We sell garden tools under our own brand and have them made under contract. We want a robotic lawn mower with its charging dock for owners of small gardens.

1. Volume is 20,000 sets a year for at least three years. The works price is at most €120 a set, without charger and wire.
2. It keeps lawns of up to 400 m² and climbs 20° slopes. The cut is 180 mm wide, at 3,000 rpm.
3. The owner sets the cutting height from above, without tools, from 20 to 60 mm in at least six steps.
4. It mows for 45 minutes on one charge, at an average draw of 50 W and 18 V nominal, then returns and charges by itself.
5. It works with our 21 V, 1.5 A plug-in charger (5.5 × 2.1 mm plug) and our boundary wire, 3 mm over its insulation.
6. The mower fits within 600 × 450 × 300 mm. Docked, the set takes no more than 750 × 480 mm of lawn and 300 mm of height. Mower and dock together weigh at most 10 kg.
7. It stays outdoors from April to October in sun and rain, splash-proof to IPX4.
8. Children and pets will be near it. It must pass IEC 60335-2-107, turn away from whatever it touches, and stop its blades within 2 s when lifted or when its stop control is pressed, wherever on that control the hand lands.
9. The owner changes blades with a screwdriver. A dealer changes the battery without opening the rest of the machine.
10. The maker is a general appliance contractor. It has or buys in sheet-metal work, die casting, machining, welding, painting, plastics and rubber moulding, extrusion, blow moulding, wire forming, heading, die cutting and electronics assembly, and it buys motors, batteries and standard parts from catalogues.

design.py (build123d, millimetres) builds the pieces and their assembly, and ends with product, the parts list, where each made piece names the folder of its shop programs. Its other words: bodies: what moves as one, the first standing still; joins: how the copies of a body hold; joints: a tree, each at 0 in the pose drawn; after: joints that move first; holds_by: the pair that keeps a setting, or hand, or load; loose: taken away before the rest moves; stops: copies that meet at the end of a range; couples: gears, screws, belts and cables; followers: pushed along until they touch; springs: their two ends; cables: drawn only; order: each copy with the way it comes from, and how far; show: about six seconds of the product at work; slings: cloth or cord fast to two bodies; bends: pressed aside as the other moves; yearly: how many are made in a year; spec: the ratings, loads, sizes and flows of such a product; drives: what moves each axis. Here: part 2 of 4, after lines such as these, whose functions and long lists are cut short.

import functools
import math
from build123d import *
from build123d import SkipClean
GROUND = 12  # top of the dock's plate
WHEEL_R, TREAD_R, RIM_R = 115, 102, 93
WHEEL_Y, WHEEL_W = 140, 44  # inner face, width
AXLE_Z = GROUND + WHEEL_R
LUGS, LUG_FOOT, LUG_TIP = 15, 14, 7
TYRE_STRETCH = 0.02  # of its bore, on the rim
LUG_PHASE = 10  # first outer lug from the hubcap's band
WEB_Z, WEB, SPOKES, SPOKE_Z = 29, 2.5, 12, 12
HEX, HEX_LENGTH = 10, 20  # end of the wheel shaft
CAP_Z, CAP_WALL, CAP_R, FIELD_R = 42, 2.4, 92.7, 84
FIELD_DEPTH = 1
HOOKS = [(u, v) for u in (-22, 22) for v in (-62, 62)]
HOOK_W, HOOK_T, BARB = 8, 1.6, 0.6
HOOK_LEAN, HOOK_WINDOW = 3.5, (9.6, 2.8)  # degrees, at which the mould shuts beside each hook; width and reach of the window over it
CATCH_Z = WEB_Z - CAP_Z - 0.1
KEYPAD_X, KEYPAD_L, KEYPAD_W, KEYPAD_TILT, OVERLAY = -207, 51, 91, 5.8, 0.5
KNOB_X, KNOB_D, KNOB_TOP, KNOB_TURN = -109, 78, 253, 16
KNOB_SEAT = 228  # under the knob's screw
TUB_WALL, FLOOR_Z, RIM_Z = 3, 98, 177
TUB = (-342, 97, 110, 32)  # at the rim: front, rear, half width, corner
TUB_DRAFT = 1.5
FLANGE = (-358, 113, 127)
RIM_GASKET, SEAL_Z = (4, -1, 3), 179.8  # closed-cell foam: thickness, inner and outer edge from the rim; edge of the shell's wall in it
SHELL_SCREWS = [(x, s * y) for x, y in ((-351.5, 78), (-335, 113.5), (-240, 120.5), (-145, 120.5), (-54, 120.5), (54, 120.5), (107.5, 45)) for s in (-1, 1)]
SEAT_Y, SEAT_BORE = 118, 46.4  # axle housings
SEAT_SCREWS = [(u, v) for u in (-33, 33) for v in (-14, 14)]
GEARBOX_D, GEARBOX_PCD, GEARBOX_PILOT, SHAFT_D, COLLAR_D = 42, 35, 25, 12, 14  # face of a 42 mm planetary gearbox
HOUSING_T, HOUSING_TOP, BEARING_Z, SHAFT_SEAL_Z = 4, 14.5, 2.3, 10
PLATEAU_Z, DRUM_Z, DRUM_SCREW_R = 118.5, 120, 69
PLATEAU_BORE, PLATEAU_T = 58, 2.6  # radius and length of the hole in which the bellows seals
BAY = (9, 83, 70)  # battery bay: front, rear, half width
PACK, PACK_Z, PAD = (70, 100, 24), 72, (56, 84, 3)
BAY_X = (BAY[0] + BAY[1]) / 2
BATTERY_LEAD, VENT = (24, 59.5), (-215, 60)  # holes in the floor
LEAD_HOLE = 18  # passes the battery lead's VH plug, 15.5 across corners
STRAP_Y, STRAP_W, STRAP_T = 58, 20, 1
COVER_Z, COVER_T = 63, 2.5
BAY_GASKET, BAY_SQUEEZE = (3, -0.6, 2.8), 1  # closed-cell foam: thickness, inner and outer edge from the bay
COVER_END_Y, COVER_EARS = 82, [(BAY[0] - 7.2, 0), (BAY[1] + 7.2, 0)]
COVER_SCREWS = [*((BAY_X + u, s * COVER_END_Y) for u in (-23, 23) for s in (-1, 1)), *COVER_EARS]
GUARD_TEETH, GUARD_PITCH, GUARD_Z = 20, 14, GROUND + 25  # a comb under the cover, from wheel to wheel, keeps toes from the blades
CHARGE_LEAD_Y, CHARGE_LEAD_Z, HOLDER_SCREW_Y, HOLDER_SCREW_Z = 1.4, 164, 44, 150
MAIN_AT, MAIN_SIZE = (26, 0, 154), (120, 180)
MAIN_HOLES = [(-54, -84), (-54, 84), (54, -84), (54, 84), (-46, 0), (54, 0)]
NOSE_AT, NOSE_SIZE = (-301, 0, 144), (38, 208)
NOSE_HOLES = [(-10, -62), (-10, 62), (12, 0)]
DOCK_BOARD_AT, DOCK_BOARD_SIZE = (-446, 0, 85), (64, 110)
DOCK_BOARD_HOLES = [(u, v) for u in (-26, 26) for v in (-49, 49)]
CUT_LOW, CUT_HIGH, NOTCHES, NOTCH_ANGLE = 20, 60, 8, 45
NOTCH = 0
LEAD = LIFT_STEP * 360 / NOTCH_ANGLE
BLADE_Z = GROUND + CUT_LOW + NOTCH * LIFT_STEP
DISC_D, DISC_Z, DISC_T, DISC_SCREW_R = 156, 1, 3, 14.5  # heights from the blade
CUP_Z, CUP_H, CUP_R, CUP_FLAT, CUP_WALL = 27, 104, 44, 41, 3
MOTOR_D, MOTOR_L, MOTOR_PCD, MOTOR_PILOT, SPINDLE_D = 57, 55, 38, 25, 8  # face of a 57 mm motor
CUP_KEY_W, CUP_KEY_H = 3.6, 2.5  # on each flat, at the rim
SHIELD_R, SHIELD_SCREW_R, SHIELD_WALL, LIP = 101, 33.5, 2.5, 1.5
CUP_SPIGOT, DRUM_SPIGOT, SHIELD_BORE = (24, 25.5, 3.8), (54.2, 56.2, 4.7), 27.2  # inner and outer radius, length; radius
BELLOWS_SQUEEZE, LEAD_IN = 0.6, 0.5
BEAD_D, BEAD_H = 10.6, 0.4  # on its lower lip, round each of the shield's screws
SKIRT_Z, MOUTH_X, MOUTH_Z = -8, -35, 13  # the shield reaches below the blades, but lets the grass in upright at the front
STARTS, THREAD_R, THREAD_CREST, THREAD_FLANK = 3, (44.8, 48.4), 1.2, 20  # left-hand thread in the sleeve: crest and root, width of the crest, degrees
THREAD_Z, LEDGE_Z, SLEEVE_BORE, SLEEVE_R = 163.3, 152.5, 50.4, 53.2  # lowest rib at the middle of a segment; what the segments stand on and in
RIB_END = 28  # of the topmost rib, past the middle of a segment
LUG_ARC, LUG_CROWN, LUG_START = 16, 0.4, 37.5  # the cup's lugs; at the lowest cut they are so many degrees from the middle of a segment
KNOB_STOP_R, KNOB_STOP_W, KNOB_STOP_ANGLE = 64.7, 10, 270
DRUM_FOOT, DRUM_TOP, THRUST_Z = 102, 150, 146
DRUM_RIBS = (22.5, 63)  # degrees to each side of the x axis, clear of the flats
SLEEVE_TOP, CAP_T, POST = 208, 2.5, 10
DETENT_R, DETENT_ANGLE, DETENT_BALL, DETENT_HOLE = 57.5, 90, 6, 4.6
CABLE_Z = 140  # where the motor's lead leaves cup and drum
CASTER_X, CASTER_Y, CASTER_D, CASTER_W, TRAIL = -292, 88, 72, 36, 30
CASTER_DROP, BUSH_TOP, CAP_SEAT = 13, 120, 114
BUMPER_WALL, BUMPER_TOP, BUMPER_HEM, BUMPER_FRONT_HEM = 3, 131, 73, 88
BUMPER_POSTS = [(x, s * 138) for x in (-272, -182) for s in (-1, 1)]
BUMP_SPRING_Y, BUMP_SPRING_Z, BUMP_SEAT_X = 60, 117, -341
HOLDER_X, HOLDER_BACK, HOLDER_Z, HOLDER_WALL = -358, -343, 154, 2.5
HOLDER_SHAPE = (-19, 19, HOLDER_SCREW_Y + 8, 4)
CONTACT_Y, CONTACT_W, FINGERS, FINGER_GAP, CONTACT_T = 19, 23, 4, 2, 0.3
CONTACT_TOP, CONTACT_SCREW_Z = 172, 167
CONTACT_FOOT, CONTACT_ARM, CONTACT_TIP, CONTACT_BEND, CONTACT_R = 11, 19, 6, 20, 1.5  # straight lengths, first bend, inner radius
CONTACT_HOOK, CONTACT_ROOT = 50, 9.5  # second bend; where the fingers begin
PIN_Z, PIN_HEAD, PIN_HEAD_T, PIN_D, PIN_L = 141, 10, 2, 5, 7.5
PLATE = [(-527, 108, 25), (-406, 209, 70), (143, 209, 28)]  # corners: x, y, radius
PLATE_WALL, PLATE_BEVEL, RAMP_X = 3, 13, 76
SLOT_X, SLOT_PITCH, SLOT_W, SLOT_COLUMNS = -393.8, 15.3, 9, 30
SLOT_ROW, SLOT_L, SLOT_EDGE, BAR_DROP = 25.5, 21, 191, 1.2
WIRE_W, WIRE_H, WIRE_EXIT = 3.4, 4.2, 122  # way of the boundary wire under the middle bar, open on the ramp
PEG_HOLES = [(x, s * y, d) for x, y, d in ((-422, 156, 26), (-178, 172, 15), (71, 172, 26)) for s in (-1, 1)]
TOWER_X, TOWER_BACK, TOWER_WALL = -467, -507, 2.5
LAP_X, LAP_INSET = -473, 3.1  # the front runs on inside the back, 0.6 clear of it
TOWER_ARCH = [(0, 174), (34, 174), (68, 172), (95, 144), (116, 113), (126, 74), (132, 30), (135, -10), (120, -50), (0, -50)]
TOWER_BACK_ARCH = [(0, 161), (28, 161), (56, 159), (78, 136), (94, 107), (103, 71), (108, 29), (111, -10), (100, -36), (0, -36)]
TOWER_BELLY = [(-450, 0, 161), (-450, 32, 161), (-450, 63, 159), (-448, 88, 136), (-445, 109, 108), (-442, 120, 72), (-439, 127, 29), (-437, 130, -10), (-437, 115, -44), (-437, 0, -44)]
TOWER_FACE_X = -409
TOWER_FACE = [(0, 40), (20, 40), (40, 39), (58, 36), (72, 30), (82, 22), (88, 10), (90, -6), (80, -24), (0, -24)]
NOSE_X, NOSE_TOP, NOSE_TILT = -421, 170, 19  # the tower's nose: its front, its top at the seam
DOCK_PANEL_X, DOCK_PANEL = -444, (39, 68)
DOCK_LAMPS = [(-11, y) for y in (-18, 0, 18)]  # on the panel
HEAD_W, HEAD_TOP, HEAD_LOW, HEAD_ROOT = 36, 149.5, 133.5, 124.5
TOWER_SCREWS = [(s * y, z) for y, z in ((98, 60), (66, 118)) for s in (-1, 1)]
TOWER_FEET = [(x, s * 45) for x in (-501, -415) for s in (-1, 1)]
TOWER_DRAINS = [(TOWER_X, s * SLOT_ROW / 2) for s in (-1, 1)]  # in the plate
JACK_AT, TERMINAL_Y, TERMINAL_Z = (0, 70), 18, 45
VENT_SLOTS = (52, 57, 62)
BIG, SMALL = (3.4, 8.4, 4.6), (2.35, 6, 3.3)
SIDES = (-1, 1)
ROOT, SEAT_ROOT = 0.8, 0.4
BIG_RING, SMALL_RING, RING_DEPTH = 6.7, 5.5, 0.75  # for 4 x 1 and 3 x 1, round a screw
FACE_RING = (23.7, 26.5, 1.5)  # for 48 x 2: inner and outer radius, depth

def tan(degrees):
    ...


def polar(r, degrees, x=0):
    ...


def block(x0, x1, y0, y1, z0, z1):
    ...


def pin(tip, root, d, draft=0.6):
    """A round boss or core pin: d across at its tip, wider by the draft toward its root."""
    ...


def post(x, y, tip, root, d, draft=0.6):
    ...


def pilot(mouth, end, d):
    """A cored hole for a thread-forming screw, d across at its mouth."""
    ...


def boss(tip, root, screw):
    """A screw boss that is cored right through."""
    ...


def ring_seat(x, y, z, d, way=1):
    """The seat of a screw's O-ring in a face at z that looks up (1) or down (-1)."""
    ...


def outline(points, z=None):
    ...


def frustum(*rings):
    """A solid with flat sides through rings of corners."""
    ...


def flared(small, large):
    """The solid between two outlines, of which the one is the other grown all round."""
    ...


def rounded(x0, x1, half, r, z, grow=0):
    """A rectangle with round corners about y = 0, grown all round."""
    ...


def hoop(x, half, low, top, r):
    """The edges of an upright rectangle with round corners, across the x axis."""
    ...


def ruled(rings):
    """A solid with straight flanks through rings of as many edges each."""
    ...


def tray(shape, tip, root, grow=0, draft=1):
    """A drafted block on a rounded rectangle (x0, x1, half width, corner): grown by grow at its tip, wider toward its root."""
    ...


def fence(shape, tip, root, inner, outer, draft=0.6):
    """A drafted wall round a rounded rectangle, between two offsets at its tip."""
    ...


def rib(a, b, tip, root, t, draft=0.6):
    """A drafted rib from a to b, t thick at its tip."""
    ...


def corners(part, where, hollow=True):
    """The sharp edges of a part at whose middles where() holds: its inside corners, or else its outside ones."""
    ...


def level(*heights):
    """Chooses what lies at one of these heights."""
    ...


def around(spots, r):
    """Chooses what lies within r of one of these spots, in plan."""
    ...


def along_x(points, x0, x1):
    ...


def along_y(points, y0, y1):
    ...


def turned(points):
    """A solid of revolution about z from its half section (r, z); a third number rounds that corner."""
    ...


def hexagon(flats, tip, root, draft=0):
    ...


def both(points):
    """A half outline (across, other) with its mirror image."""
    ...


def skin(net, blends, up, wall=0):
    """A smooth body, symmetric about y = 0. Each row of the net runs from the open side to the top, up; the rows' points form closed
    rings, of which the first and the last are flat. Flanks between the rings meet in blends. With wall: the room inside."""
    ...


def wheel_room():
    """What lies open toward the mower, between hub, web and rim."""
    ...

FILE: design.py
def make_drive_wheel():
    seat, pitch = lambda z: RIM_R + (CAP_Z - z) * tan(0.55), 360 / SPOKES
    with BuildPart() as pocket:  # between two spokes
        add(wheel_room() & sector([(0, -1), (WHEEL_R, -1), (WHEEL_R, CAP_Z), (0, CAP_Z)], pitch))
        add([rib((0, 0), polar(WHEEL_R, s * pitch / 2), -2, CAP_Z, 1.2) for s in SIDES], mode=Mode.SUBTRACT)
        fillet(corners(pocket.part, lambda p: p.Z > 0, False), ROOT)
    with BuildPart() as wheel:
        add(turned([(RIM_R - 3, 0), (seat(2) + 2, 0), (seat(2) + 2, 2), (seat(2), 2, SEAT_ROOT), (RIM_R, CAP_Z), (RIM_R - 2.4, CAP_Z), (RIM_R - 2.7, WEB_Z + WEB, WEB / 2), (9.2, WEB_Z + WEB, WEB / 2),
                    (9, HEX_LENGTH + 3, WEB / 2), (0, HEX_LENGTH + 3), (0, 0.4), (10, 0.4)]))
        add(wheel_room() & block(-WHEEL_R, WHEEL_R, -WHEEL_R, WHEEL_R, -1, SPOKE_Z), mode=Mode.SUBTRACT)
        add([pocket.part.rotate(Axis.Z, (k + 0.5) * pitch, transform=True) for k in range(SPOKES)], mode=Mode.SUBTRACT)
        add([rib(polar(RIM_R - 1, a), polar(RIM_R + 1.8, a), 34, 1, 2.4) for a in range(0, 360, 360 // LUGS)])  # keys for the tyre
        add([hexagon(HEX, HEX_LENGTH, 0), hexagon(HEX, 1.4, 0, 25), post(0, 0, HEX_LENGTH - 1, HEX_LENGTH + 4, 5.5, 0)], mode=Mode.SUBTRACT)  # the socket grips, so it has no draft
        with BuildSketch(Plane.XY.offset(WEB_Z - 1)):  # windows for the hubcap's hooks
            with Locations([(u, v - math.copysign(0.8, v)) for u, v in HOOKS]):
                Rectangle(HOOK_W + 0.6, HOOK_T + 1.8)
        extrude(amount=WEB + 2, mode=Mode.SUBTRACT)
    return wheel.part


def make_tyre():
    bore = lambda z: (RIM_R + (CAP_Z - z) * tan(0.55)) * (1 - TYRE_STRETCH)
    half, pitch, tip = WHEEL_W / 2, 360 / LUGS, WHEEL_R - 0.06
    with BuildPart() as tyre:
        with BuildSketch(Plane.XZ):
            Polygon((RIM_R + 2.7, 0), (TREAD_R - 1, 0), (TREAD_R, 1.5), (TREAD_R + 0.3, half), (TREAD_R, WHEEL_W), (RIM_R + 0.3, WHEEL_W), (RIM_R + 0.3, CAP_Z), (bore(CAP_Z - 2), CAP_Z - 2), (bore(2), 2), (RIM_R + 2.7, 2), align=None)
        revolve(axis=Axis.Z)
        section = lambda r, w, z0, z1: [(r, -w / 2, z0), (r, w / 2, z0), (r, w / 2, z1), (r, -w / 2, z1)]
        outer = frustum(section(TREAD_R - 1, LUG_FOOT, half, WHEEL_W), section(tip, LUG_TIP, half, WHEEL_W - 1.5))
        inner = frustum(section(TREAD_R - 1, LUG_FOOT + 1, 2, half), section(tip, LUG_TIP, 4, half))
        inner = inner.cut(Solid.make_loft([outline([(TREAD_R + 2, -w, z), (tip - 2.5, -w + 2.5, z), (tip - 2.5, w - 2.5, z), (TREAD_R + 2, w, z)]) for z, w in ((half - 9, 3.7), (half + 1, 4.2))], True))
        add([Rot(0, 0, LUG_PHASE + k * pitch) * outer for k in range(LUGS)] + [Rot(0, 0, LUG_PHASE + (k + 0.5) * pitch) * inner for k in range(LUGS)])
        add([rib(polar(RIM_R - 3, a), polar(RIM_R + 1.8, a), 34.5, 1, 2.4) for a in range(0, 360, 360 // LUGS)], mode=Mode.SUBTRACT)
    return tyre.part


def field(grow=0):
    """Outline of an insert: a segment of the hubcap with a bowed inner edge."""
    with BuildSketch(mode=Mode.PRIVATE) as shape:
        with BuildLine():
            Polyline((45, 41), (90, 83), (90, 100), (-90, 100), (-90, 83), (-45, 41))
            ThreePointArc((-45, 41), (0, 38), (45, 41))
        make_face()
        Circle(FIELD_R, mode=Mode.INTERSECT)
        if grow:
            offset(amount=grow, kind=Kind.INTERSECTION)
    return shape.sketch.face()


def band(top, floor, grow):
    """The waisted hollow across the hubcap, with sloping sides."""
    waist = lambda z, g: outline([(u * a, v * (b + g)) for u, v, row in ((1, 1, 1), (-1, 1, -1), (-1, -1, 1), (1, -1, -1)) for a, b in ((95, 53), (44, 19))[::row]], z)
    slope = top - floor
    return Solid.make_loft([waist(floor, grow - 2), waist(top, grow - 2 + slope)], True) & post(0, 0, floor, top, 2 * (FIELD_R + grow - 2), 45)


def hook_face(z):
    """Where a hook's outer face lies at that height: it leans out from its root to its catch."""
    return -0.15 - (z - CATCH_Z - 0.15) * tan(HOOK_LEAN)


def make_hubcap():
    with BuildPart() as cap:
        Cylinder(CAP_R, CAP_WALL, align=(Align.CENTER, Align.CENTER, Align.MIN))
        fillet(cap.edges().group_by(Axis.Z)[-1], 1.5)
        add(band(0.5, -2, 1.2))
        add(band(CAP_WALL + 1, CAP_WALL - 2, 0), mode=Mode.SUBTRACT)
        for turn in (0, 180):
            extrude(Pos(0, 0, CAP_WALL - FIELD_DEPTH) * Rot(0, 0, turn) * field(0.2), amount=2, dir=(0, 0, 1), mode=Mode.SUBTRACT)
            add(Rot(0, 0, turn) * block(-3, 3, FIELD_R - 3, FIELD_R, CAP_WALL - FIELD_DEPTH - 0.5, CAP_WALL), mode=Mode.SUBTRACT)  # room for the scar of the insert's gate
        catch, (wide, reach) = CATCH_Z, HOOK_WINDOW
        for u, v in HOOKS:  # hooks that let go when prised, each under a window that an insert covers
            s, face = math.copysign(1, v), abs(v) + HOOK_T / 2
            side = [(hook_face(0.5) - HOOK_T + 0.1, 0.5), (0.1 - HOOK_T, catch - 3), (-0.4, catch - 3), (BARB + 0.1, catch - 0.8), (BARB + 0.1, catch - 0.45), *((hook_face(z), z) for z in (catch + 0.15, 0.5))]
            window = [(hook_face(-0.5), -0.5), (reach, -0.5), (reach + 0.2, 3), (hook_face(3), 3)]
            add(along_x([(s * (face + a), z) for a, z in side], u - HOOK_W / 2 - 1, u + HOOK_W / 2 + 1) & rib((u, v - 5), (u, v + 5), catch - 3, 0.5, HOOK_W - 0.3))
            add(along_x([(s * (face + a), z) for a, z in window], u - wide / 2, u + wide / 2), mode=Mode.SUBTRACT)
    return cap.part


def make_hubcap_insert():
    with BuildPart() as insert:
        extrude(field(), amount=FIELD_DEPTH + 0.6, dir=(0, 0, 1))
        with BuildSketch(Plane.XY.offset(FIELD_DEPTH + 0.3)):  # fine ribbing
            with Locations((0, 62)), GridLocations(4.5, 0, 25, 1):
                Rectangle(1.4, 60)
            add(field(-1.5), mode=Mode.INTERSECT)
        extrude(amount=1, mode=Mode.SUBTRACT)
    return insert.part


# ---------------------------------------------------------------- dock

DOCK_PANEL_PLACE = Location((DOCK_PANEL_X, 0, NOSE_TOP - (DOCK_PANEL_X - TOWER_X) * tan(NOSE_TILT)), (0, NOSE_TILT, 0))
LAMP_SPOTS = [tuple((DOCK_PANEL_PLACE * Pos(u, v)).position) for u, v in DOCK_LAMPS]
CONTACT_CREST = HOLDER_X - CONTACT_T - polar(CONTACT_ARM, CONTACT_BEND)[1] - (2 * CONTACT_R + CONTACT_T) * (1 - polar(1, CONTACT_BEND)[0])
HEAD_X = round(CONTACT_CREST + 0.3 - PIN_HEAD_T, 1)  # the pins press the fingers in by 0.3


def plate_body(wall=0):
    corners = [(x, y) for y, x in both([(y, x) for x, y, _ in PLATE])]
    face = Face(outline(corners, 0))
    for x, y, r in PLATE:
        face = face.fillet_2d(r, [v for v in face.vertices() if abs(v.X - x) < 0.01 and abs(abs(v.Y) - y) < 0.01])
    ring = lambda z, inset: Pos(0, 0, z) * (face.outer_wire().offset_2d(-inset) if inset else face.outer_wire())
    ramp = along_y([(RAMP_X, GROUND - wall), (PLATE[2][0] + 10, 1.8 - wall), (PLATE[2][0] + 10, 20), (RAMP_X, 20)], -220, 220)
    if wall:
        return flared(ring(GROUND - wall, PLATE_BEVEL + wall / 3), ring(-0.5, wall / 1.5)).cut(ramp)
    return flared(ring(GROUND, PLATE_BEVEL), ring(2.5, 0)).fuse(Solid.extrude(face, (0, 0, 2.5))).cut(ramp)


def wire_way():
    """A notch in every rib along the middle, in which the boundary wire leads the mower to the pins."""
    return along_x(both([(WIRE_W / 2 + 0.6, -1), (WIRE_W / 2, WIRE_H)]), PLATE[0][0] - 5, WIRE_EXIT)


@functools.cache
def make_dock_plate():
    under = GROUND - PLATE_WALL
    columns = [SLOT_X + k * SLOT_PITCH for k in range(SLOT_COLUMNS)]
    bars = [k * SLOT_ROW for k in range(-7, 8)]
    rows = [(y + SLOT_ROW / 2, SLOT_L) for y in bars[:-1]]
    last = bars[-1] + (SLOT_ROW - SLOT_L) / 2
    rows = sorted(rows + [(s * (last + SLOT_EDGE) / 2, SLOT_EDGE - last) for s in SIDES])
    clear = lambda x, y, length: all(abs(x - u) > d / 2 + SLOT_W / 2 + 2 or abs(y - v) > d / 2 + length / 2 + 1 for u, v, d in PEG_HOLES)
    with BuildPart() as plate:
        add(plate_body())
        ribs = [rib((-540, y), (150, y), -1, GROUND, 1.8) for y in bars]  # under every bar, so that it bears a foot
        ribs += [rib((x, -215), (x, 215), -1.5, GROUND + 1, 1.8) for x in (-485, -448, *(c + SLOT_PITCH / 2 for c in columns[2::3]), 90)]
        add(plate_body(PLATE_WALL).cut(*ribs, *(post(x, y, -1, GROUND, d + 4, 5) for x, y, d in PEG_HOLES)), mode=Mode.SUBTRACT)
        pegs = [Pos(x, y) * turned([(0, -1), (d / 4, -1), (d / 4 + 0.1, 3.5), (d / 2 - 1, 3.5), (d / 2, GROUND + 1), (0, GROUND + 1)]) for x, y, d in PEG_HOLES]
        slots = [block(x - SLOT_W / 2, x + SLOT_W / 2, y - length / 2, y + length / 2, under - 0.5, GROUND + 1) for x in columns for y, length in rows if clear(x, y, length)]
        slots += [block(x - SLOT_W / 2, x + SLOT_W / 2, a, b, GROUND - BAR_DROP, GROUND + 1) for x in columns for (a, m), (b, n) in zip(rows, rows[1:]) if clear(x, a, m) and clear(x, b, n)]  # the short bars lie lower
        add([wire_way(), rib((WIRE_EXIT, 0), (PLATE[2][0] + 5, 0), -1, GROUND, WIRE_W + 1.4, 3)], mode=Mode.SUBTRACT)
        add([*pegs, *slots, *(post(x, y, under - 1, GROUND + 1, BIG[2], 0) for x, y in (*TOWER_FEET, *TOWER_DRAINS))], mode=Mode.SUBTRACT)
    return plate.part


@functools.cache
def tower_back_body(wall=0):
    net = [[(TOWER_X + 2, y * 1.004, z + 0.3), (TOWER_X - 9, y * 0.996, z - 0.5), (TOWER_BACK + 5, v, w), (TOWER_BACK, v * 0.9, 60 + (w - 60) * 0.9)] for (y, z), (v, w) in zip(TOWER_ARCH, TOWER_BACK_ARCH)]
    return skin(net, (1.5, 5), (-1, 0, 0), wall)


def inner_arch(inset):
    """The tower's arch, moved inward all round."""
    points = [Vector(p) for p in ((-TOWER_ARCH[1][0], TOWER_ARCH[1][1]), *TOWER_ARCH, (-TOWER_ARCH[-2][0], TOWER_ARCH[-2][1]))]
    return [tuple(p + (b - a).normalized().cross(Vector(0, 0, inset)))[:2] for a, p, b in zip(points, points[1:], points[2:])]


@functools.cache
def tower_front_body(wall=0):
    net = [[(LAP_X - 0.5, *lap), belly, (TOWER_FACE_X, *face)] for lap, belly, face in zip(inner_arch(LAP_INSET), TOWER_BELLY, TOWER_FACE)]
    return skin(net, (11,), (1, 0, 0), wall)


@functools.cache
def tower_nose_body(wall=0):
    """The nose carries the lamps on its sloping top and the charging head in its face. Its shoulders run out into the arch."""
    rings = []
    for x, half, low in ((LAP_X - 2 - wall, 63.5, 80), (NOSE_X - wall, 49, 119)):
        top = NOSE_TOP - (x - TOWER_X) * tan(NOSE_TILT) - wall * 1.07
        rings.append(hoop(x, half - wall * 1.04, low + wall * 1.25, top, 3.5 - wall))
    arch = [[(LAP_X - 8, *a), (TOWER_FACE_X, *b), (TOWER_FACE_X + 9, *c)] for a, b, c in zip(inner_arch(LAP_INSET - 0.25), inner_arch(LAP_INSET + 1.2), TOWER_FACE)]
    nose = (ruled(rings) & skin(arch, (2,), (1, 0, 0), wall)).solid()
    return nose.fillet(wall / 2, corners(nose, lambda p: p.X > NOSE_X - wall - 0.1, False)) if wall else nose


def tower_foot(x, y, wall_x):
    """A pad on the shell's lower edge for a screw from under the plate."""
    end = x + math.copysign(4.2, x - wall_x)
    return frustum(*([(u, y - w, GROUND), (u, y + w, GROUND), (u, y + w, GROUND + 7.5 + w), (u, y - w, GROUND + 7.5 + w)] for u, w in ((end, 3.7), (wall_x, 3.9))))


def vent_slots():
    return [block(TOWER_BACK - 1, TOWER_X - 14, s * 107, s * 140, z - 1, z + 1) for z in VENT_SLOTS for s in SIDES]


@functools.cache
def make_tower_back():
    with BuildPart() as back:
        add(tower_back_body())
        add([tower_back_body(TOWER_WALL), block(TOWER_X, TOWER_X + 9, -150, 150, -70, 200), block(-530, -460, -150, 150, -70, GROUND)], mode=Mode.SUBTRACT)
        for y, z in TOWER_SCREWS:  # screw wells
            add(pin((TOWER_X, y, z), (TOWER_BACK - 1, y, z), 13.4) & tower_back_body(TOWER_WALL / 2))
            add([pin((TOWER_X - 3, y, z), (TOWER_BACK - 1, y, z), 9), pin((TOWER_X + 1, y, z), (TOWER_X - 4, y, z), BIG[2], 0)], mode=Mode.SUBTRACT)
        for x, y in TOWER_FEET[:2]:
            add(tower_foot(x, y, TOWER_BACK + 1))
            add(pilot((x, y, GROUND), (x, y, GROUND + 13), BIG[0]), mode=Mode.SUBTRACT)
        add(vent_slots(), mode=Mode.SUBTRACT)
        tip, root = (TOWER_BACK - 12, *JACK_AT), (TOWER_BACK + 1, *JACK_AT)  # a hood over the supply's plug
        add(pin(tip, root, 22, 1).cut(pin(tip, root, 18.4, -1), along_y([(tip[0] - 1, tip[2]), (root[0] + 1, tip[2] - 1), (root[0] + 1, tip[2] - 15), (tip[0] - 1, tip[2] - 15)], -15, 15)))
        add([pin((TOWER_BACK - 1, y, z), (TOWER_BACK + 4, y, z), 8.2, 0) for y, z in (JACK_AT, (-TERMINAL_Y, TERMINAL_Z), (TERMINAL_Y, TERMINAL_Z))], mode=Mode.SUBTRACT)
    return back.part


def head_body(wall=0, grow=0):
    rings = []
    for x, lean, low in ((NOSE_X - TOWER_WALL - 2.5 - wall, 0, HEAD_ROOT), (NOSE_X + 10, 0.2, HEAD_ROOT + 0.2), (NOSE_X + 22, 0.4, HEAD_LOW - 0.5), (HEAD_X - wall, 0.9, HEAD_LOW)):
        inset = wall - grow
        rings.append(hoop(x, HEAD_W - lean - inset, low + inset, HEAD_TOP - lean - inset, 3 - inset))
    return ruled(rings)


@functools.cache
def make_tower_front():
    inner = tower_front_body(TOWER_WALL / 2)
    with BuildPart() as front:
        add([tower_front_body(), tower_nose_body()])
        add(block(LAP_X - 9, LAP_X, -150, 150, -70, 200), mode=Mode.SUBTRACT)
        fillet(corners(front.part, lambda p: p.X > LAP_X), TOWER_WALL / 2)  # round the nose
        add([tower_front_body(TOWER_WALL).fuse(tower_nose_body(TOWER_WALL)), block(-480, -400, -150, 150, -70, GROUND)], mode=Mode.SUBTRACT)
        # Bosses for the back, the board and the plate
        x, _, z = DOCK_BOARD_AT
        for tips, screw in (([(TOWER_X, *at) for at in TOWER_SCREWS], BIG), ([(x, v, z + u) for u, v in DOCK_BOARD_HOLES], SMALL)):
            add([boss(tip, (TOWER_FACE_X, *tip[1:]), screw) & inner for tip in tips])
        fillet(corners(front.part, lambda p: any(BIG[0] < math.hypot(p.Y - v, p.Z - w) < BIG[1] - 2 for v, w in TOWER_SCREWS)), ROOT)
        for x, y in TOWER_FEET[2:]:
            add(tower_foot(x, y, TOWER_FACE_X - 1))
            add(pilot((x, y, GROUND), (x, y, GROUND + 13), BIG[0]), mode=Mode.SUBTRACT)
        # Window for the charging head, holes for the lamps
        add(head_body(grow=0.2) & block(NOSE_X - TOWER_WALL - 1, NOSE_X + 1, -50, 50, 100, 160), mode=Mode.SUBTRACT)
        add([post(x, y, z - 4, z + 1, 3.1, 0) for x, y, z in LAMP_SPOTS], mode=Mode.SUBTRACT)
    return front.part


def make_charging_head():
    inside = NOSE_X - TOWER_WALL
    with BuildPart() as head:
        add(head_body())
        add(along_x([(s * (HEAD_W + 6), z) for s, z in ((-1, HEAD_ROOT + 2), (1, HEAD_ROOT + 2), (1, HEAD_TOP - 2), (-1, HEAD_TOP - 2))], inside - 2.5, inside))  # welded inside the tower
        add(head_body(2), mode=Mode.SUBTRACT)
        for s in SIDES:  # seats of the pins
            add(pin((HEAD_X - 7, s * CONTACT_Y, PIN_Z), (HEAD_X - 1, s * CONTACT_Y, PIN_Z), PIN_D + 3.2, 1))
            add(pin((HEAD_X - 8, s * CONTACT_Y, PIN_Z), (HEAD_X + 1, s * CONTACT_Y, PIN_Z), PIN_D - 0.08, 0), mode=Mode.SUBTRACT)
    return head.part


def make_dock_overlay():
    with BuildPart() as overlay:
        with BuildSketch():
            RectangleRounded(*DOCK_PANEL, 4)
            with Locations(DOCK_LAMPS):
                Circle(1.75, mode=Mode.SUBTRACT)
        extrude(amount=OVERLAY)
    return overlay.part


# ---------------------------------------------------------------- tub and what it carries

def seat_place(s):
    """The face on which an axle housing sits; z points outward."""
    return Location(Plane((0, s * SEAT_Y, AXLE_Z), x_dir=(1, 0, 0), z_dir=(0, s, 0)))


def round_about(count, r, first=0, x=0):
    return [polar(r, first + k * 360 / count, x) for k in range(count)]


DRUM_SCREWS = round_about(4, DRUM_SCREW_R, 45)
GEARBOX_SCREWS = round_about(4, GEARBOX_PCD / 2, 45)
BOARD_POSTS = [(at[0] + u, v, at[2]) for at, holes in ((MAIN_AT, MAIN_HOLES), (NOSE_AT, NOSE_HOLES)) for u, v in holes]
BAY_SHAPE = (*BAY, 6)
WALL_X = TUB[0] + (RIM_Z - CHARGE_LEAD_Z) * tan(TUB_DRAFT)  # the front wall at the charging lead


def tub_body(wall=0):
    body = tray(TUB, RIM_Z, FLOOR_Z + wall, -wall, -TUB_DRAFT)
    return body.fillet(5 - wall, body.edges().group_by(Axis.Z)[0])

@functools.cache
def make_tub():
    floor, flange, cover = FLOOR_Z + TUB_WALL, RIM_Z - TUB_WALL, COVER_Z + COVER_T
    casters = [(CASTER_X, s * CASTER_Y) for s in SIDES]
    with BuildPart() as tub:
        add(tub_body())
        with BuildSketch(Plane.XY.offset(flange)) as rim:  # with ears for the bumper's posts
            add(Face(rounded(*FLANGE, 22, 0)))
            with Locations((FLANGE[1], 0)):
                Rectangle(100, 300, mode=Mode.SUBTRACT)
            add(Face(rounded(0, FLANGE[1], FLANGE[2], 40, 0)))
            add(Face(rounded(BUMPER_POSTS[0][0] - 14, BUMPER_POSTS[-1][0] + 14, BUMPER_POSTS[-1][1] + 10, 10, 0)))
        extrude(amount=TUB_WALL, dir=(0, 0, 1))
        fillet(corners(tub.part, level(flange)), TUB_WALL / 2)
        add([fence(TUB, RIM_Z + 5, RIM_Z, -TUB_WALL - 1, -1.1), fence(TUB, RIM_Z + 5, RIM_Z, 3.1, 4.9)])  # groove of the gasket
        # Seats of the axle housings
        seat = [post(0, 0, 0, -14, SEAT_BORE + 8.6), *(post(u, v, 0, -14, BIG[1]) for u, v in SEAT_SCREWS)]
        add([seat_place(s) * solid for s in SIDES for solid in seat])
        # On the front wall: spring seats and bosses of the contact holder
        for s in SIDES:
            y, z = s * BUMP_SPRING_Y, BUMP_SPRING_Z
            add([pin((BUMP_SEAT_X, y, z), (TUB[0] + 3, y, z), 11), pin((BUMP_SEAT_X - 5, y, z), (BUMP_SEAT_X, y, z), 6, 5).cut(pin((BUMP_SEAT_X, y, z), (BUMP_SEAT_X - 6, y, z), 3.2, 3)),
                 pin((HOLDER_X + HOLDER_WALL, s * HOLDER_SCREW_Y, HOLDER_SCREW_Z), (TUB[0] + 2, s * HOLDER_SCREW_Y, HOLDER_SCREW_Z), SMALL[1])])
        add([tub_body(TUB_WALL), tray(TUB, RIM_Z, RIM_Z + 6, -TUB_WALL, TUB_DRAFT)], mode=Mode.SUBTRACT)
        fillet(corners(tub.part, level(RIM_Z)), SEAT_ROOT)
        fillet(corners(tub.part, lambda p: p.Z < flange - 1 and p.X > BUMP_SEAT_X + 5 or HOLDER_SCREW_Z - 5 < p.Z < HOLDER_SCREW_Z + 5), ROOT)
        # Posts that carry the bumper
        low = BUMPER_TOP - BUMPER_WALL - 0.3
        hanger = turned([(0, low), (BIG[1] / 2, low), (BIG[1] / 2, BUMPER_TOP + 0.1), (5.9, BUMPER_TOP + 0.1), (6.4, flange, TUB_WALL / 2), (9, flange), (9, flange + 1), (0, flange + 1)])
        add([Pos(x, y) * hanger for x, y in BUMPER_POSTS] + [rib((x, math.copysign(TUB[2] - 2, y)), (x, y - math.copysign(4.5, y)), BUMPER_TOP + 8, flange + 1, 1.6) for x, y in BUMPER_POSTS])
        fillet(corners(tub.part, lambda p: around(BUMPER_POSTS, 31)(p) and any(abs(p.X - x) < 2 for x, _ in BUMPER_POSTS) and BUMPER_TOP + 9 < p.Z < flange + 0.1), ROOT)
        # Raised seat of the cutter's drum, board posts, caster bosses and the battery bay
        add(Pos(KNOB_X, 0) * turned([(0, floor - 1), (82, floor - 1), (82, floor), (78.6, floor, TUB_WALL / 2), (78, DRUM_Z, TUB_WALL - 0.2), (64.2, DRUM_Z), (64.2, PLATEAU_Z), (0, PLATEAU_Z)]))
        hollow = Pos(KNOB_X, 0) * turned([(0, FLOOR_Z - 1), (82, FLOOR_Z - 1), (82, FLOOR_Z), (75.8, FLOOR_Z, TUB_WALL), (75.2, DRUM_Z - 3, TUB_WALL / 2), (64.5, DRUM_Z - 3), (63, PLATEAU_Z - PLATEAU_T),
                                          (PLATEAU_BORE, PLATEAU_Z - PLATEAU_T), (PLATEAU_BORE, DRUM_Z + 1), (0, DRUM_Z + 1)])
        add(hollow.cut(*(post(KNOB_X + x, y, DRUM_Z - 14, DRUM_Z, BIG[1]) for x, y in DRUM_SCREWS)), mode=Mode.SUBTRACT)
        add([post(x, y, z, floor - 1, 7) for x, y, z in BOARD_POSTS] + [post(x, y, BUSH_TOP, floor - 1, 15.5) for x, y in casters]
            + [rib(*((CASTER_X + u, y + v) for u, v in (polar(6.5, a), polar(17, a))), CAP_SEAT, floor - 1, 1.8) for _, y in casters for a in (0, 180, -math.copysign(90, y))]
            + [rib((x, -70), (x, 70), floor + 7, floor - 1, 1.8) for x in (-262, -232)])
        fillet(corners(tub.part, lambda p: around(casters, 10)(p) and floor + 1 < p.Z < CAP_SEAT - 1), 1)
        fillet(corners(tub.part, lambda p: level(floor)(p) and not around([(KNOB_X, 0)], 90)(p)), ROOT)
        add(fence(BAY_SHAPE, cover + BAY_GASKET[0] - BAY_SQUEEZE, FLOOR_Z + 1, 0, 2.2))
        fillet(corners(tub.part, level(FLOOR_Z)), 1.2)
        add([*(post(x, y, cover, FLOOR_Z + 5, BIG[1] - 0.4).cut(tub_body(TUB_WALL)) for x, y in COVER_SCREWS),
             *(rib((wall + s, 0), (x - s, 0), cover + 4.5, FLOOR_Z + 1, 7.4) for s, wall, (x, _) in zip(SIDES, BAY, COVER_EARS)),
             fence((BAY_X - PAD[0] / 2, BAY_X + PAD[0] / 2, PAD[1] / 2, 5), FLOOR_Z - 1.6, FLOOR_Z + 1, 0.3, 2), *(post(BAY_X, s * STRAP_Y, PACK_Z, FLOOR_Z + 1, BIG[1] - 0.4) for s in SIDES),
             *(rib((BAY_X + s * (PACK[0] / 2 + 0.5), y), (BAY_X + s * (PACK[0] / 2 + 3), y), PACK_Z + 6, FLOOR_Z + 1, 1.8) for s in SIDES for y in (-30, 30)),
             *(rib((BAY_X, s * (PACK[1] / 2 + 0.5)), (BAY_X, s * (STRAP_Y - 3)), PACK_Z + 2, FLOOR_Z + 1, 1.8) for s in SIDES)])
        fillet(corners(tub.part, lambda p: level(FLOOR_Z)(p) and abs(p.Y) > BAY[2]), ROOT)
        # Holes
        holes = [post(x, y, flange - 1, RIM_Z + 1, BIG[2], 0) for x, y in SHELL_SCREWS]
        for x, y in BUMPER_POSTS:
            holes += [pilot((x, y, low), (x, y, low + 13), BIG[0]), post(x, y, low + 15, RIM_Z + 1, 6.8)]
        for x, y, z in BOARD_POSTS:
            holes += [pilot((x, y, z), (x, y, z - 10), SMALL[0]), post(x, y, z - 12, FLOOR_Z - 0.1, 3.7, 0.55)]
        holes += [pilot((KNOB_X + x, y, DRUM_Z), (KNOB_X + x, y, DRUM_Z - 11.5), BIG[0]) for x, y in DRUM_SCREWS]
        holes += [post(x - s, 0, cover + 14, floor + 3, 5.2, 0.55) for s, (x, _) in zip(SIDES, COVER_EARS)]  # cores the bosses on the bay's long walls
        holes += [pilot((x, y, cover), (x, y, FLOOR_Z if y else cover + 12), BIG[0]) for x, y in COVER_SCREWS] + [pilot((BAY_X, s * STRAP_Y, PACK_Z), (BAY_X, s * STRAP_Y, FLOOR_Z), BIG[0]) for s in SIDES]
        seats = turned([(0, FLOOR_Z - 1), (4.98, FLOOR_Z - 1), (4.98, FLOOR_Z + 7.5), (4.5, FLOOR_Z + 7.5), (4.5, BUSH_TOP - 7.5), (4.98, BUSH_TOP - 7.5), (4.98, BUSH_TOP + 1), (0, BUSH_TOP + 1)])
        holes += [Pos(x, y) * seats for x, y in casters] + [post(*at, FLOOR_Z - 1, floor + 1, d, 0) for at, d in ((BATTERY_LEAD, LEAD_HOLE), (VENT, 8.4))]
        for s in SIDES:
            holes += [seat_place(s) * post(0, 0, -13.5, 0.1, SEAT_BORE - 0.25), seat_place(s) * post(0, 0, -0.8, 0.1, SEAT_BORE - 0.2, 30), *(seat_place(s) * pilot((u, v, 0), (u, v, -10.3), BIG[0]) for u, v in SEAT_SCREWS),
                      pilot((HOLDER_X + HOLDER_WALL, s * HOLDER_SCREW_Y, HOLDER_SCREW_Z), (TUB[0], s * HOLDER_SCREW_Y, HOLDER_SCREW_Z), SMALL[0])]
        add([*holes, pin((TUB[0] - 1, 0, CHARGE_LEAD_Z), (TUB[0] + 5, 0, CHARGE_LEAD_Z), 10, 0)], mode=Mode.SUBTRACT)
    return tub.part


def make_rim_gasket():
    with BuildPart() as gasket:
        add(fence(TUB, 0, RIM_GASKET[0], *RIM_GASKET[1:], 0))
    return gasket.part


def make_bay_gasket():
    with BuildPart() as gasket:
        add(fence(BAY_SHAPE, 0, BAY_GASKET[0], *BAY_GASKET[1:], 0))
    return gasket.part


def make_battery_cover():
    front, low = BAY[0] - 6, GUARD_Z - COVER_Z
    with BuildPart() as cover:
        add([tray((front, BAY[1] + 6, COVER_END_Y + 7, 10), 0, COVER_T, 0, 2), *(post(x, y, 0, COVER_T, 11, 2) for x, y in COVER_EARS)])
        # Wings carry the comb out to the wheels; a wall on each closes the space up to the tub
        add([tray((front - 1, front + 30, WHEEL_Y - 4, 2), 0, COVER_T, 0, 2),
             *(rib((front + 7, s * 78), (front + 7, s * (WHEEL_Y - 6)), FLOOR_Z - 3 - COVER_Z, COVER_T - 1, 1.4) for s in SIDES)])
        lip = fence(BAY_SHAPE, COVER_T + 4, COVER_T, 3.1, 4.8).cut(rib(*COVER_EARS, COVER_T - 1, COVER_T + 5, BIG[1] + 0.4))
        add([fence(BAY_SHAPE, COVER_T + 4, COVER_T, -2.6, -0.9), lip])
        tooth = [(front + 1, 1), (front + 1.5, -8), (front + 13, low), (front + 19, low), (front + 27, 1)]
        add([along_y(tooth, y - 2, y + 2) & rib((0, y), (BAY[1], y), low, 1, 1.5, 0.55) for y in ((k - (GUARD_TEETH - 1) / 2) * GUARD_PITCH for k in range(GUARD_TEETH))])
        fillet(corners(cover.part, level(0)), ROOT)
        with Locations([(x, y, COVER_T) for x, y in COVER_SCREWS]):
            Hole(BIG[2] / 2)
    return cover.part


def make_battery_strap():
    with BuildPart() as strap:
        with BuildSketch():
            RectangleRounded(STRAP_W, 2 * STRAP_Y + 10, 3)
            with Locations((0, -STRAP_Y), (0, STRAP_Y)):
                Circle(BIG[2] / 2, mode=Mode.SUBTRACT)
        extrude(amount=STRAP_T)
    return strap.part


def make_battery_pad():
    with BuildPart() as pad:
        with BuildSketch():
            RectangleRounded(*PAD[:2], 5)
        extrude(amount=PAD[2])
    return pad.part


BEARING_SEAT = 21.01  # 21 H7, for a bearing 6801, which is fast on the shaft only


def make_axle_housing(stock=0):
    """The gearbox's pilot shuts the bearing in. stock: what the mould leaves in the bearing's seat, to be bored."""
    seat, (ring_in, ring_out, ring_depth) = BEARING_SEAT / 2 - stock, FACE_RING
    with BuildPart() as housing:
        with BuildSketch():
            Circle(28.5)
            RectangleRounded(2 * SEAT_SCREWS[-1][0] + 12, 2 * SEAT_SCREWS[-1][1] + 12, 6)
        extrude(amount=HOUSING_T, taper=1)
        add([post(0, 0, HOUSING_TOP, HOUSING_T - 1, 26.6), post(0, 0, -3, 0, SEAT_BORE - 0.3).cut(post(0, 0, 0, -3, GEARBOX_D + 0.5))])
        fillet(corners(housing.part, level(HOUSING_T)), 0.5)  # the heads of the gearbox's screws leave no more room
        fillet(corners(housing.part, level(0)), SEAT_ROOT)
        add([rib(polar(12, a), polar(26, a), 10, HOUSING_T - 1, 2) for a in range(0, 360, 90)])
        fillet(corners(housing.part, lambda p: HOUSING_T - 0.1 < p.Z < 9.9 and around([(0, 0)], 27)(p)), ROOT)
        with BuildSketch(Plane.XZ):  # pilot of the gearbox, seats of bearing 6801 and shaft seal, groove for an O-ring 48 x 2
            Polygon((0, -1), (GEARBOX_PILOT / 2 + 0.05, -1), (GEARBOX_PILOT / 2 + 0.05, 2.2), (10.9, 2.2), (seat, 2.2 + 10.9 - seat), (seat, BEARING_Z + 5), (9.4, BEARING_Z + 5),
                    (9.5, SHAFT_SEAL_Z), (10.97, SHAFT_SEAL_Z), (10.97, SHAFT_SEAL_Z + 4), (11.4, HOUSING_TOP), (0, HOUSING_TOP), align=None)
            Polygon((ring_in, -1), (ring_out, -1), (ring_out, ring_depth), (ring_in, ring_depth), align=None)
        revolve(axis=Axis.Z, mode=Mode.SUBTRACT)
        fillet(corners(housing.part, level(ring_depth)), SEAT_ROOT)
        add([post(u, v, -1, HOUSING_T + 1, d, 0) for spots, d in ((SEAT_SCREWS, BIG[2]), (GEARBOX_SCREWS, 4.4)) for u, v in spots] + [ring_seat(u, v, 0, BIG_RING, -1) for u, v in GEARBOX_SCREWS], mode=Mode.SUBTRACT)
    return housing.part


def make_contact_holder():
    """Lies on its face: z runs from the face toward the tub, x upward from the middle."""
    depth = HOLDER_BACK - HOLDER_X
    with BuildPart() as holder:
        add(tray(HOLDER_SHAPE, depth, 0, 0, -1))
        add(tray(HOLDER_SHAPE, HOLDER_WALL, depth + 1, -HOLDER_WALL, 1), mode=Mode.SUBTRACT)
        screw = CONTACT_SCREW_Z - HOLDER_Z
        add([post(screw, s * CONTACT_Y, 11, 1, SMALL[1] + 2) for s in SIDES])
        add(rib((PIN_Z - HOLDER_Z - 4.5, 0), (PIN_Z - HOLDER_Z + 6, 0), HEAD_X + 0.1 - HOLDER_X, 1, 2))  # stops the mower on the dock's head before the fingers are overbent
        fillet(corners(holder.part, lambda p: HOLDER_WALL + 1 < p.Z < 10), 1.5)
        fillet(corners(holder.part, level(HOLDER_WALL)), HOLDER_WALL / 2)
        fillet(corners(holder.part, level(0)), ROOT)
        add([pilot((screw, s * CONTACT_Y, 0), (screw, s * CONTACT_Y, 11), SMALL[0]) for s in SIDES], mode=Mode.SUBTRACT)
        add([post(HOLDER_SCREW_Z - HOLDER_Z, s * HOLDER_SCREW_Y, -1, 4, SMALL[2], 0) for s in SIDES] + [post(CHARGE_LEAD_Z - HOLDER_Z, 0, -1, 4, 8, 0)], mode=Mode.SUBTRACT)
    return holder.part


HOLDER_PLACE = Location(Plane((HOLDER_X, 0, HOLDER_Z), x_dir=(0, 0, 1), z_dir=(1, 0, 0)))
FINGER_SLOTS = [(k - FINGERS / 2) * (CONTACT_W + FINGER_GAP) / FINGERS for k in range(1, FINGERS)]


def make_charging_contact():
    """A comb of four fingers: x runs from the foot to their tips, z toward the dock."""
    r, t = CONTACT_R + CONTACT_T / 2, CONTACT_T
    with BuildPart() as contact:
        with BuildSketch(Plane.XZ):
            with BuildLine():
                foot = Line((0, t / 2), (CONTACT_FOOT, t / 2))
                knee = JernArc(foot @ 1, foot % 1, r, CONTACT_BEND)
                arm = PolarLine(knee @ 1, CONTACT_ARM, CONTACT_BEND)
                crest = JernArc(arm @ 1, arm % 1, r, -CONTACT_HOOK)
                PolarLine(crest @ 1, CONTACT_TIP, CONTACT_BEND - CONTACT_HOOK)
            trace(line_width=t)
        extrude(amount=CONTACT_W / 2, both=True)
        with BuildSketch(Plane.XY.offset(-1)):
            with Locations([(CONTACT_ROOT - 1 + 25, y) for y in FINGER_SLOTS]):
                SlotOverall(50, FINGER_GAP)
            with Locations((CONTACT_TOP - CONTACT_SCREW_Z, 0)):
                Circle(SMALL[2] / 2)
        extrude(amount=15, mode=Mode.SUBTRACT)
    return contact.part


# ---------------------------------------------------------------- cutter and lift; what rises with the blades has z = 0 at the blades

CUP_DRAFT = 0.55
SHIELD_SCREWS = round_about(3, SHIELD_SCREW_R, 60)
DISC_SCREWS = round_about(3, DISC_SCREW_R, 60)
MOTOR_SCREWS = round_about(4, MOTOR_PCD / 2, 45)
SLEEVE_KEYS = (60, 180, 300)
KNOB_RANGE = (-NOTCH * NOTCH_ANGLE, (NOTCHES - 1 - NOTCH) * NOTCH_ANGLE)
LUG_ANGLES = [60 + k * 360 / STARTS for k in range(STARTS)]
SEGMENT_ANGLES = [a - LUG_START + NOTCH * NOTCH_ANGLE for a in LUG_ANGLES]
BALL_Z = THRUST_Z - math.sqrt(DETENT_BALL ** 2 - DETENT_HOLE ** 2) / 2
DETENT_FLOOR = 126


def barrel(z0, z1, grow, draft=CUP_DRAFT):
    """The cup's section, a circle with two flats, grown by grow at z0 and by the draft from there to z1."""
    more = grow + abs(z1 - z0) * tan(draft)
    flats = frustum(*([(u * 60, v * (CUP_FLAT + g), z) for u, v in ((-1, -1), (1, -1), (1, 1), (-1, 1))] for z, g in ((z0, grow), (z1, more))))
    return (post(0, 0, z0, z1, 2 * (CUP_R + grow), draft) & flats).solid()


def barrel_keys(z0, z1, grow, draft=CUP_DRAFT):
    """The keys on the barrel's flats, which take the thread's torque at the full radius."""
    ring = lambda s, z, g: [(u * (CUP_KEY_W / 2 + g), s * (CUP_FLAT + v), z) for u, v in ((-1, -2.5), (1, -2.5), (1, CUP_KEY_H + g), (-1, CUP_KEY_H + g))]
    return [frustum(ring(s, z0, grow), ring(s, z1, grow + abs(z1 - z0) * tan(draft))) for s in SIDES]


def flank(r):
    """Half the height of the thread's rib at that radius."""
    return THREAD_CREST / 2 + (r - THREAD_R[0]) * tan(THREAD_FLANK)


def sector(section, arc):
    """A part of a ring about the x axis, from its section (r, z)."""
    return Rot(0, 0, -arc / 2) * Solid.revolve(Face(outline([(r, 0, z) for r, z in section])), arc, Axis.Z)


def spiral(section, arc, steps):
    """A solid that follows the thread over an arc about the x axis, through section(angle) as points (r, z)."""
    angles = [arc * (k / steps - 0.5) for k in range(steps + 1)]
    return Solid.make_loft([outline([(*polar(r, a), z - a * LEAD / 360) for r, z in section(a)]) for a in angles])


def cup_slot():
    """The motor's leads leave through it at every height of cut."""
    return rib((CUP_R - 8, 0), (CUP_R + 3, 0), CABLE_Z - 4 - GROUND - CUT_HIGH, CUP_Z + CUP_H + 1, 7.5, 3)


def spigot(root, inner, outer, length):
    """A drafted ring under the face at root, with a lead-in for the bellows."""
    tip, lean = root - length, length * tan(0.6)
    return turned([(inner, root), (inner + lean, tip), (outer - lean - LEAD_IN * tan(30), tip), (outer - lean, tip + LEAD_IN), (outer, root)])


def make_motor_cup():
    top, floor = CUP_Z + CUP_H, CUP_Z + CUP_WALL
    with BuildPart() as cup:
        add([barrel(top, CUP_Z, 0, -CUP_DRAFT), *barrel_keys(top, CUP_Z, 0, -CUP_DRAFT)])
        add(barrel(top, floor, -CUP_WALL, -CUP_DRAFT), mode=Mode.SUBTRACT)
        fillet(corners(cup.part, lambda p: abs(p.Y) < CUP_FLAT - CUP_WALL), CUP_WALL / 2)  # inside only: the keys slide in the drum
        # Three crowned lugs hang the cup level in the sleeve's thread
        seat, root, tip = THREAD_Z - LUG_START * LEAD / 360 - GROUND - CUT_LOW + 0.02, CUP_R - 1.5, THREAD_R[1] - 0.4
        under = lambda r, a: (r, seat + flank(r) + LUG_CROWN * (2 * a / LUG_ARC) ** 2)
        lug = sector([(root, top - 7), (tip - 0.1, top - 7), (tip, top), (root, top)], LUG_ARC)
        lug = lug.cut(spiral(lambda a: [under(root - 1, a), under(tip + 1, a), (tip + 1, top - 10), (root - 1, top - 10)], LUG_ARC + 4, 4))
        add([Rot(0, 0, a) * lug for a in LUG_ANGLES])
        add([post(x, y, floor + 10, floor - 1, BIG[1] - 0.6) for x, y in SHIELD_SCREWS] + [post(0, 0, CUP_Z - 3.5, CUP_Z + 1, MOTOR_PILOT + 4), spigot(CUP_Z, *CUP_SPIGOT)])
        fillet(corners(cup.part, level(CUP_Z, floor)), SEAT_ROOT)
        add([pilot((x, y, CUP_Z), (x, y, floor + 8), BIG[0]) for x, y in SHIELD_SCREWS] + [post(x, y, CUP_Z - 1, floor + 1, 4.4, 0) for x, y in MOTOR_SCREWS]
            + [post(0, 0, floor + 1, CUP_Z - 4, MOTOR_PILOT + 0.05), cup_slot()], mode=Mode.SUBTRACT)
        add(Pos(0, 0, floor - FACE_RING[2]) * make_tube(2 * FACE_RING[0], 2 * FACE_RING[1], 2), mode=Mode.SUBTRACT)  # its O-ring seals the motor's face round pilot and screws
    return cup.part


DRUM_PLAY = 0.3 - (GROUND + CUT_LOW + CUP_Z + CUP_H - DRUM_FOOT) * tan(CUP_DRAFT)  # of the bore at its foot, from the cup's rim


def make_guide_drum():
    flange = DRUM_Z + 3
    with BuildPart() as drum:
        walls = ((DRUM_FOOT, DRUM_Z + 1, DRUM_PLAY + 2.7), (DRUM_TOP, DRUM_Z + 1, DRUM_PLAY + 3))
        add([solid for wall in walls for solid in (barrel(*wall), *barrel_keys(*wall))] + [post(0, 0, flange, DRUM_Z, 2 * DRUM_SCREW_R + 12, 1)])
        fillet(corners(drum.part, lambda p: not level(DRUM_Z, flange)(p)), 2)
        fillet(corners(drum.part, level(DRUM_Z, flange)), 1.5)
        add(spigot(DRUM_Z, *DRUM_SPIGOT))
        fillet(corners(drum.part, level(DRUM_Z)), SEAT_ROOT)
        ribs = [turn + s * a for turn in (0, 180) for s in SIDES for a in DRUM_RIBS]  # they carry and centre the sleeve
        add([rib(polar(CUP_R + 1, a), polar(SLEEVE_BORE + 4, a), THRUST_Z, flange - 1, 2.4) for a in ribs])
        add(post(*polar(DETENT_R, DETENT_ANGLE), THRUST_Z - 0.6, flange - 1, DETENT_BALL + 4.4))
        add(Rot(0, 0, KNOB_STOP_ANGLE) * rib((KNOB_STOP_R, -KNOB_STOP_W / 2), (KNOB_STOP_R, KNOB_STOP_W / 2), THRUST_Z + 3, flange - 1, 2.6))  # the knob's stop, at both ends
        fillet(corners(drum.part, lambda p: flange - 0.1 < p.Z < THRUST_Z - 0.1), ROOT)
        add([rib(polar(CUP_R + 1, a), polar(SLEEVE_BORE - 0.3, a), DRUM_TOP, THRUST_Z - 1, 2.2) for a in ribs])
        add([barrel(DRUM_FOOT - 1, DRUM_TOP + 1, DRUM_PLAY), *barrel_keys(DRUM_FOOT - 1, DRUM_TOP + 1, DRUM_PLAY), post(*polar(DETENT_R, DETENT_ANGLE), DETENT_FLOOR, THRUST_Z, DETENT_BALL - 0.1, 0.55),
             post(*polar(DETENT_R, DETENT_ANGLE), DETENT_FLOOR - 2.5, DRUM_Z - 1, DETENT_BALL - 0.4, 2).cut(post(0, 0, DRUM_Z - 2, DETENT_FLOOR, 2 * (DRUM_SPIGOT[1] + LEAD_IN))),
             rib((CUP_R - 3, 0), (CUP_R + 6, 0), CABLE_Z - 4, DRUM_TOP + 1, 8), *(post(x, y, DRUM_Z - 1, flange + 1, BIG[2], 0) for x, y in DRUM_SCREWS)], mode=Mode.SUBTRACT)
    return drum.part


def sleeve_radius(z):
    return SLEEVE_R + (SLEEVE_TOP - z) * tan(0.55)


def sleeve_bore(z):
    return SLEEVE_BORE + (z - LEDGE_Z) * tan(0.55)


def segment_key(grow=0):
    """A tooth on the sleeve's ledge, which drives a segment of the thread."""
    inner = THREAD_R[1] + 0.15 - 10 * grow
    return rib((inner, 0), (SLEEVE_BORE + 1.5, 0), LEDGE_Z + 2.5 + 3 * grow, LEDGE_Z - 1, 3 + 2 * grow)


@functools.cache
def make_lift_sleeve():
    flange, ledge, rim = THRUST_Z + 3, THREAD_R[1] + 0.1, DETENT_R + 5
    with BuildPart() as sleeve:
        with BuildSketch(Plane.XZ):
            Polygon((SLEEVE_BORE + 0.4, THRUST_Z), (rim, THRUST_Z), (rim, flange), (sleeve_radius(flange), flange), (sleeve_radius(SLEEVE_TOP - 1.5), SLEEVE_TOP - 1.5), (SLEEVE_R - 1, SLEEVE_TOP),
                    (sleeve_bore(SLEEVE_TOP) + 0.4, SLEEVE_TOP), (sleeve_bore(SLEEVE_TOP - 1), SLEEVE_TOP - 1), (SLEEVE_BORE, LEDGE_Z), (ledge, LEDGE_Z), (ledge, LEDGE_Z - 2),
                    (SLEEVE_BORE, LEDGE_Z - 2), (SLEEVE_BORE + 0.05, THRUST_Z + 0.6), align=None)
        revolve(axis=Axis.Z)
        # A tab fills what the knob's range leaves of a turn, and meets the drum's stop from either side
        first, last = (KNOB_STOP_ANGLE - turn for turn in KNOB_RANGE)
        tab = Rot(0, 0, (first + last) / 2 + 180) * sector([(rim - 1, THRUST_Z), (KNOB_STOP_R + 1.5, THRUST_Z), (KNOB_STOP_R + 1.5, flange), (rim - 1, flange)], 360 - first + last)
        add(tab.cut(*(Rot(0, 0, a) * block(0, 80, -KNOB_STOP_W / 2 - 0.05, KNOB_STOP_W / 2 + 0.05, THRUST_Z, flange) for a in (first, last))))
        add([Rot(0, 0, a) * segment_key() for a in SEGMENT_ANGLES])
        add([rib(polar(SLEEVE_R - 0.5, KNOB_TURN + a), polar(SLEEVE_R + 2, KNOB_TURN + a), SLEEVE_TOP, THRUST_Z + 2, 2.6) for a in SLEEVE_KEYS])
        add([post(x, y, THRUST_Z - 1, THRUST_Z + 4, DETENT_HOLE, 0) for x, y in round_about(NOTCHES, DETENT_R, DETENT_ANGLE)], mode=Mode.SUBTRACT)
    return sleeve.part


SEGMENT_ARC, SEGMENT_TOP = 360 / STARTS - 0.5, SLEEVE_TOP - 0.6  # the scar of its gate has room under the cap


def make_thread_segment():
    """A third of the sleeve's thread, which so leaves its mould sideways. The three lie side by side between the ledge and the cap, each on its tooth."""
    (crest, root), pitch = THREAD_R, LEAD / STARTS
    shell = lambda inner: sector([(inner, LEDGE_Z), (SLEEVE_BORE - 0.15, LEDGE_Z), (sleeve_bore(SEGMENT_TOP) - 0.15, SEGMENT_TOP), (inner, SEGMENT_TOP)], SEGMENT_ARC)
    with BuildPart() as segment:
        add(shell(root))
        thread = spiral(lambda a: [(r, THREAD_Z + s * flank(r)) for r, s in ((crest, -1), (root + 0.5, -1), (root + 0.5, 1), (crest, 1))], SEGMENT_ARC + 4, 16)
        *ribs, last = [Pos(0, 0, k * pitch / 2) * thread & shell(crest - 1) for k in range(2 * STARTS)]  # each lug runs between two ribs
        add([*ribs, last & Rot(0, 0, -3) * block(0, 60, -RIB_END, 60, LEDGE_Z, SLEEVE_TOP)])  # the last ends blunt, before it thins out under the cap
        dam = along_x(both([(1, THREAD_Z + pitch / 2), (1, THREAD_Z + pitch)]), crest + 0.5, root + 0.5)  # no lug can start in the idle groove
        add([Pos(0, 0, k * pitch) * dam for k in range(STARTS - 1)])
        add(segment_key(0.1), mode=Mode.SUBTRACT)
    return segment.part


def make_sleeve_cap():
    low, top = SLEEVE_TOP - 6, SLEEVE_TOP + CAP_T
    with BuildPart() as cap:
        add(turned([(0, SLEEVE_TOP), (sleeve_radius(SLEEVE_TOP) - 0.03, SLEEVE_TOP, CAP_T / 2), (sleeve_radius(low) - 0.03, low), (sleeve_radius(low) + 2.6, low), (sleeve_radius(low) + 2.1, top, CAP_T - 0.2), (0, top)]))
        add([rib(polar(SLEEVE_R - 3, a), polar(SLEEVE_R + 5, a), SLEEVE_TOP, low - 1, 2.7) for a in SLEEVE_KEYS], mode=Mode.SUBTRACT)
        add([post(x, y, low, top + 1, 22, 1) for x, y in round_about(6, 33)], mode=Mode.SUBTRACT)  # the motor's warm air rises through them
        add(hexagon(POST, KNOB_SEAT - 3, top, 0.55))
        fillet(corners(cap.part, level(top)), ROOT)
        add(pilot((0, 0, KNOB_SEAT - 3), (0, 0, top), BIG[0]), mode=Mode.SUBTRACT)
    return cap.part


# Moulded at its greatest length, so at every higher cut it adds up to 6 N to the 8 N of weight that keep the cup on its thread
BELLOWS_R, BELLOWS_WALL, FLANKS = (49.2, 57.1), 1.5, 9  # the wall as measured along the radius


def bellows_path():
    low, high, neck = BLADE_Z + CUP_Z, PLATEAU_Z - 0.2, 4
    return [*((BELLOWS_R[k % 2], low + (high - neck - low) * k / FLANKS) for k in range(FLANKS + 1)), (BELLOWS_R[1], high)]


def make_bellows():
    (*folds, (_, shoulder), (_, high)), w, grip = bellows_path(), BELLOWS_WALL / 2, BELLOWS_SQUEEZE / 2
    (r, low), top = folds[0], high + LIP + 0.4
    under, tip = low - LIP, low - LIP - SHIELD_WALL
    collar_in, collar_out, neck_in, neck_out = CUP_SPIGOT[1] - grip, SHIELD_BORE + grip, DRUM_SPIGOT[1] - grip, PLATEAU_BORE + grip
    collar = [(collar_in + LEAD_IN, low), (collar_in, low - LEAD_IN), (collar_in, tip), (collar_out - LEAD_IN, tip), (collar_out, tip + LEAD_IN), (collar_out, under)]
    neck = [(neck_out, shoulder), (neck_out, high), (63.6, high), (63.6, top), (neck_in + LEAD_IN, top), (neck_in, top - LEAD_IN), (neck_in, shoulder)]
    with BuildPart() as bellows:
        with BuildSketch(Plane.XZ):
            Polygon(*collar, (r + w, under), *[(a + w, z) for a, z in folds], *neck, *[(a - w, z) for a, z in folds[::-1]], align=None)
        revolve(axis=Axis.Z)
        add([post(x, y, low + BEAD_H, low, BEAD_D) for x, y in SHIELD_SCREWS])
        add([post(x, y, low - 3, low + 1, 7.8, 0) for x, y in SHIELD_SCREWS], mode=Mode.SUBTRACT)
    return bellows.part


LOCK_R = 62  # a rod through disc and shield holds the disc while blades are changed


def shield_mouth():
    """All that lies under the shield's lower edge."""
    return along_y([(-150, MOUTH_Z), (MOUTH_X - 15, MOUTH_Z), (MOUTH_X, SKIRT_Z), (150, SKIRT_Z), (150, -60), (-150, -60)], -150, 150)


def make_blade_shield():
    top, w = CUP_Z - LIP, SHIELD_WALL
    with BuildPart() as shield:
        with BuildSketch(Plane.XZ) as section:
            Polygon((SHIELD_BORE + LEAD_IN * tan(30), top), (54, top), (SHIELD_R - 5, top - 7), (SHIELD_R, SKIRT_Z), (SHIELD_R - w - 0.1, SKIRT_Z), (SHIELD_R - 7.1, top - 9.2), (53.8, top - w),
                    (SHIELD_BORE, top - w), (SHIELD_BORE, top - LEAD_IN), align=None)
            fillet([v for v in section.vertices() if SHIELD_R - 8 < v.X < SHIELD_R - 4], 4)
        revolve(axis=Axis.Z)
        add([post(x, y, CUP_Z, top - 1, 7.4) for x, y in SHIELD_SCREWS])
        add([post(x, y, top - 4, CUP_Z + 1, BIG[2], 0) for x, y in SHIELD_SCREWS] + [post(LOCK_R, 0, 15, CUP_Z, 6, 1), shield_mouth()], mode=Mode.SUBTRACT)
    return shield.part
